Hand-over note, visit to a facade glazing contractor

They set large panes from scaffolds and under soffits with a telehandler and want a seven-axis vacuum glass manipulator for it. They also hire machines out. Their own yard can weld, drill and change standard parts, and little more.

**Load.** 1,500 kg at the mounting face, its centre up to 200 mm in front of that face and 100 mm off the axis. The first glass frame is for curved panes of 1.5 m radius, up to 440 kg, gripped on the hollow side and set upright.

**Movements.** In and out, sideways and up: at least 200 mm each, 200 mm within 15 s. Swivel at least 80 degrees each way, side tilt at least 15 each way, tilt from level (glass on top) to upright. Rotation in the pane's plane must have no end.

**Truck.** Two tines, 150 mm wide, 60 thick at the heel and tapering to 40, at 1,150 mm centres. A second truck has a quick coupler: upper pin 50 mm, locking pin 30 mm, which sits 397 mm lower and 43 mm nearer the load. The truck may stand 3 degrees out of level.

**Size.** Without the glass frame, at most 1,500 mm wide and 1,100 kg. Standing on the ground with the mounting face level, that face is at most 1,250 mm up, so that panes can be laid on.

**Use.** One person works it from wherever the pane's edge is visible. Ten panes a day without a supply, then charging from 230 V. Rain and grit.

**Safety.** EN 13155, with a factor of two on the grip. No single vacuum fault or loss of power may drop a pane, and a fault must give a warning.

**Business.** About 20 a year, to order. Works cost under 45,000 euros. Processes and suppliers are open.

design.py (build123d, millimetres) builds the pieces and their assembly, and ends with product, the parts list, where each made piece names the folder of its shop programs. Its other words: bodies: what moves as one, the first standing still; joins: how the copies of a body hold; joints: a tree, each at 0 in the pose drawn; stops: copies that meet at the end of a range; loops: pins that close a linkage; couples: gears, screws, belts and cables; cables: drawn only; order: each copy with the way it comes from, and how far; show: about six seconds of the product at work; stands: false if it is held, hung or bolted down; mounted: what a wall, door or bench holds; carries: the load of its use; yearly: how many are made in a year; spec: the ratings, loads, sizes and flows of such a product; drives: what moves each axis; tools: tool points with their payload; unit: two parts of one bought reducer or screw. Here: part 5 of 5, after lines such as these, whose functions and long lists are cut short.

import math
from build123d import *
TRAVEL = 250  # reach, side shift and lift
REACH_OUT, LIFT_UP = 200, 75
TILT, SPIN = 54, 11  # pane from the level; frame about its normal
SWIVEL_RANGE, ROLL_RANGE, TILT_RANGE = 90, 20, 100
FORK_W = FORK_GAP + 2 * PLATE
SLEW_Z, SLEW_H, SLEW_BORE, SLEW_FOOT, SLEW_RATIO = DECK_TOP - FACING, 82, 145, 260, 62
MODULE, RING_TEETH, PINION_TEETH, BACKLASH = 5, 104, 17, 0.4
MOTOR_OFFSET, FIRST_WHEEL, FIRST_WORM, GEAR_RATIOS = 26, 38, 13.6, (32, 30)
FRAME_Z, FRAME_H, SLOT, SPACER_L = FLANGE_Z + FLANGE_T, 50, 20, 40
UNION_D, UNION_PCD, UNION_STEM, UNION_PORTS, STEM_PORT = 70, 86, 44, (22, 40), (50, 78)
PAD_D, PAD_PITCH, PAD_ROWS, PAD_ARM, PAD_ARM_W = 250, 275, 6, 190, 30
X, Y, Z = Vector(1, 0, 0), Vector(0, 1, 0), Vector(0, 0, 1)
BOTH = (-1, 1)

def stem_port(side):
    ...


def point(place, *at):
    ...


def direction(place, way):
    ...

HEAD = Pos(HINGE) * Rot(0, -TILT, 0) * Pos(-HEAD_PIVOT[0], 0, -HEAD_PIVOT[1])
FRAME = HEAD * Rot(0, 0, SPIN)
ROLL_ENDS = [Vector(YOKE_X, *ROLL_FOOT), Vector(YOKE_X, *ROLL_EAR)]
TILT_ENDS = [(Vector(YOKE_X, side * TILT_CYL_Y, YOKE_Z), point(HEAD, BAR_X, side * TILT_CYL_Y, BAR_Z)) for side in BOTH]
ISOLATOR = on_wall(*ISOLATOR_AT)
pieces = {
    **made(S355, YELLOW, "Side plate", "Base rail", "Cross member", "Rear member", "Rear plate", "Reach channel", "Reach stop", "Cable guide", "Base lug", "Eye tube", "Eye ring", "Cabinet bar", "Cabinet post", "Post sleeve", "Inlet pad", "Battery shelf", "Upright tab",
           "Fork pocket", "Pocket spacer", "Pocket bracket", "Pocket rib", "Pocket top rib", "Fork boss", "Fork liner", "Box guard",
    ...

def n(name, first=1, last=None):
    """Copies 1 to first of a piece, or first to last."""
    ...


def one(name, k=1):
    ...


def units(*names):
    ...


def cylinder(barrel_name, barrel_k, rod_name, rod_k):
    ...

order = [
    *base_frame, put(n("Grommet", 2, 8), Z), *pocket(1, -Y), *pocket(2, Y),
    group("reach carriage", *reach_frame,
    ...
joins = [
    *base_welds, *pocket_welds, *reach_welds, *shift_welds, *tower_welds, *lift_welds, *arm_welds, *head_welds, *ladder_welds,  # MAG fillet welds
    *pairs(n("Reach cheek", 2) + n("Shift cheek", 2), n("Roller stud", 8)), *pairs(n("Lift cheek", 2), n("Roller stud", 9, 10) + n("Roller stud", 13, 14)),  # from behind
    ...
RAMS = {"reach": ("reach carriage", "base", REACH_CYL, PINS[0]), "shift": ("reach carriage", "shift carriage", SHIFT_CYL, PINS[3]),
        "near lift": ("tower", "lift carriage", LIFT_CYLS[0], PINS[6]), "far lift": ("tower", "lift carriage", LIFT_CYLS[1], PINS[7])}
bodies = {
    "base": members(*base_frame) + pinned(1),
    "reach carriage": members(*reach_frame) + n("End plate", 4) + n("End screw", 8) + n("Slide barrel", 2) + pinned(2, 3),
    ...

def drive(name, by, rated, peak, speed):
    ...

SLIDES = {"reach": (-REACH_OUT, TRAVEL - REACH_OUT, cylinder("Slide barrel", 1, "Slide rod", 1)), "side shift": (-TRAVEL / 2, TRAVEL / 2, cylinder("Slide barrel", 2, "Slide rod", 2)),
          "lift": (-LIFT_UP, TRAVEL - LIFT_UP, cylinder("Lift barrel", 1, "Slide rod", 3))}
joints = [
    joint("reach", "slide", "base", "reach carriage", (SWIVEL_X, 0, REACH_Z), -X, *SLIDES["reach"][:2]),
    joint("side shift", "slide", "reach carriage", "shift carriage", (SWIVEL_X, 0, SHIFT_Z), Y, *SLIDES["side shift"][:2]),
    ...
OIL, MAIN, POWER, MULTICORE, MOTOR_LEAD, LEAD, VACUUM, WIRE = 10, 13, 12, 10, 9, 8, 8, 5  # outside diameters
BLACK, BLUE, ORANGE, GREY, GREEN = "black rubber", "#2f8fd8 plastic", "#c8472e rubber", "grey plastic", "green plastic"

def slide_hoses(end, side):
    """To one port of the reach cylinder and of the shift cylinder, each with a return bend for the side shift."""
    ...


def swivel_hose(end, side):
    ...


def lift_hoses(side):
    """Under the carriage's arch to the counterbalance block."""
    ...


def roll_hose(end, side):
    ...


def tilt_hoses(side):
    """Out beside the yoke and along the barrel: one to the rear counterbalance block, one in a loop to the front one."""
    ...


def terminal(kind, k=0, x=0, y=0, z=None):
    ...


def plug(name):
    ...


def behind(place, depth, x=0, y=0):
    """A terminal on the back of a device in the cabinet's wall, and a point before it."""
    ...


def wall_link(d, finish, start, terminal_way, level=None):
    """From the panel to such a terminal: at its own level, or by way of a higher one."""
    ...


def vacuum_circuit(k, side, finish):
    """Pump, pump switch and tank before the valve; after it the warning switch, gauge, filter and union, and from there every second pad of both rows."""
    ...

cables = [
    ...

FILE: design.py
    wall_link(WIRE, GREY, terminal("cell", 0, -25), behind(ISOLATOR, 25, 0, -18)),
    wall_link(WIRE, GREY, plug("cell"), behind(ISOLATOR, 25, 0, 18)),
    *[hose for end, side in enumerate(BOTH) for hose in (*slide_hoses(end, side), swivel_hose(end, side), roll_hose(end, side), *lift_hoses(side), *tilt_hoses(side))],
    *vacuum_circuit(0, -1, BLUE), *vacuum_circuit(1, 1, BLACK),
]

product = {
    "name": "Seven-axis vacuum glass manipulator, 1500 kg, with a 440 kg frame for curved panes",
    "yearly": 20,
    "pieces": pieces,
    "bodies": bodies,
    "joins": joins,
    "joints": joints,
    "stops": [{"joint": name, "at": end, "between": between} for name, (low, high, between) in SLIDES.items() for end in (low, high)]  # the pistons, on base and gland
             + [{"joint": "swivel", "at": way * SWIVEL_RANGE, "between": one("Swivel dog") + one("Swivel stop", k)} for k, way in ((1, 1), (2, -1))],

    "loops": [*[{"between": [f"{name} rod", body], "at": list(point(pin, 0, 0, -FORK_W / 2)), "axis": list(direction(pin, Z))} for name, (_, body, _, pin) in RAMS.items()],
              {"between": ["roll rod", "arm"], "at": list(ROLL_ENDS[1]), "axis": list(X)},
              *[{"between": [f"tilt rod {k}", "head"], "at": list(tip), "axis": list(Y)} for k, (_, tip) in enumerate(TILT_ENDS, 1)]],
    "couples": [{"follows": "swivel worm", "drive": "swivel", "ratio": SLEW_RATIO, "between": units("Swivel worm", "Swivel wheel"), "unit": True},
                {"follows": "pinion", "drive": "rotation", "ratio": -RING_TEETH / PINION_TEETH, "between": units("Pinion", "Gear ring")},
                {"follows": "gearbox worm", "drive": "pinion", "ratio": GEAR_RATIOS[1], "between": units("Gearbox worm", "Gearbox shaft"), "unit": True},
                *[{"follows": f"rotation rotor {k}", "drive": "gearbox worm", "ratio": GEAR_RATIOS[0], "between": one("Rotation rotor", k) + one("Gearbox worm"), "unit": True} for k in (1, 2)]],
    # At 160 bar: 40/25 pushes 20 kN and pulls 12 kN; 45/25 pushes 25 kN and pulls 18 kN; 70/35 pushes 62 kN and pulls 46 kN. The pump gives 4 l/min; the valves meter it in, so no return line stands under pressure, and port reliefs hold 180 bar.
    # The swivel's two port reliefs are set to 140 bar, at which its drive gives its peak torque.
    # Slides and side tilt: rated is the pull and peak the push, at the shortest lever. Lift and tilt push their load, with two cylinders each, of which one is named
    # Tilt, in N m, at     0    20    45    60    90 degrees from the level; rated holds from 25 degrees on
    #   push            3000  5280  7660  8700  9400
    #   pull            2070  3650  5290  6010  6500
    #   asked           2550  3900  4960  5190  4650 by the head, 1500 kg at 120 off centre, and 300 of friction; off centre the other way, 1590 of pull at the level.
    "drives": [drive("reach", SLIDES["reach"][2], 12000, 20000, 25), drive("side shift", SLIDES["side shift"][2], 12000, 20000, 25),
               drive("swivel", units("Swivel motor", "Swivel worm"), 4795, 9303, 1.7), drive("lift", SLIDES["lift"][2], 36000, 40000, 20),
               drive("side tilt", cylinder("Roll barrel", 1, "Roll rod", 1), 5000, 6700, 2), drive("tilt", cylinder("Tilt barrel", 1, "Tilt rod", 1), 5800, 9400, 3),
               drive("rotation", units("Rotation motor", "Rotation rotor"), 2100, 2300, 3)],
    # 1500 kg is the manipulator's rating, at its flange. This frame for curved panes takes 440 kg: one circuit's six pads, upright, at 0.65 bar, friction 0.5 and a safety of 2 on their sum. The lower row keeps only about 1.8, so one circuit must hold 880 kg before the first upright pane.
    # The lift's port relief is set to the frame that is fitted, so that a heavier pane does not rise.
    "tools": [{"on": "Flange-1", "at": list(point(FRAME, 0, 0, 300)), "payload_kg": 1500}],
    "cables": cables,
    "order": order,
    "stands": False,
    "mounted": n("Fork pocket", 2),
    "carries": [{"on": one("Flange"), "newtons": 14715}, {"on": n("Pad plate", 2 * PAD_ROWS), "newtons": 4316}],  # the manipulator's rating, and this frame's
    "spec": {"grams": 1000000, "volts": 12, "flows": [  # each vacuum circuit across the endless rotation
        {"of": "air", "bar": -0.65, "in": list(point(FRAME, UNION_D / 2 + 10, 0, FRAME_Z + z)), "out": list(point(HEAD, *(stem_port(side) * (UNION_STEM / 2 - 3) + Z * STEM_PORT[1]))), "bore": 4}
        for side, z in zip(BOTH, UNION_PORTS)]},
    "show": [
        {"move": {"tilt": -TILT, "rotation": -SPIN, "lift": 60, "reach": -REACH_OUT}, "seconds": 1.5},
        {"move": {"lift": TRAVEL - LIFT_UP, "swivel": -45, "side tilt": 10}, "seconds": 1.2},
        {"move": {"tilt": 20, "swivel": 0, "side tilt": -10, "rotation": 90 - SPIN, "side shift": 100}, "seconds": 1.8},
        {"move": {"tilt": 90 - TILT, "side tilt": 0, "reach": TRAVEL - REACH_OUT, "side shift": -60}, "seconds": 1.2},
        {"move": {"tilt": 0, "rotation": 0, "lift": 0, "reach": 0, "side shift": 0}, "seconds": 1.3}],
}
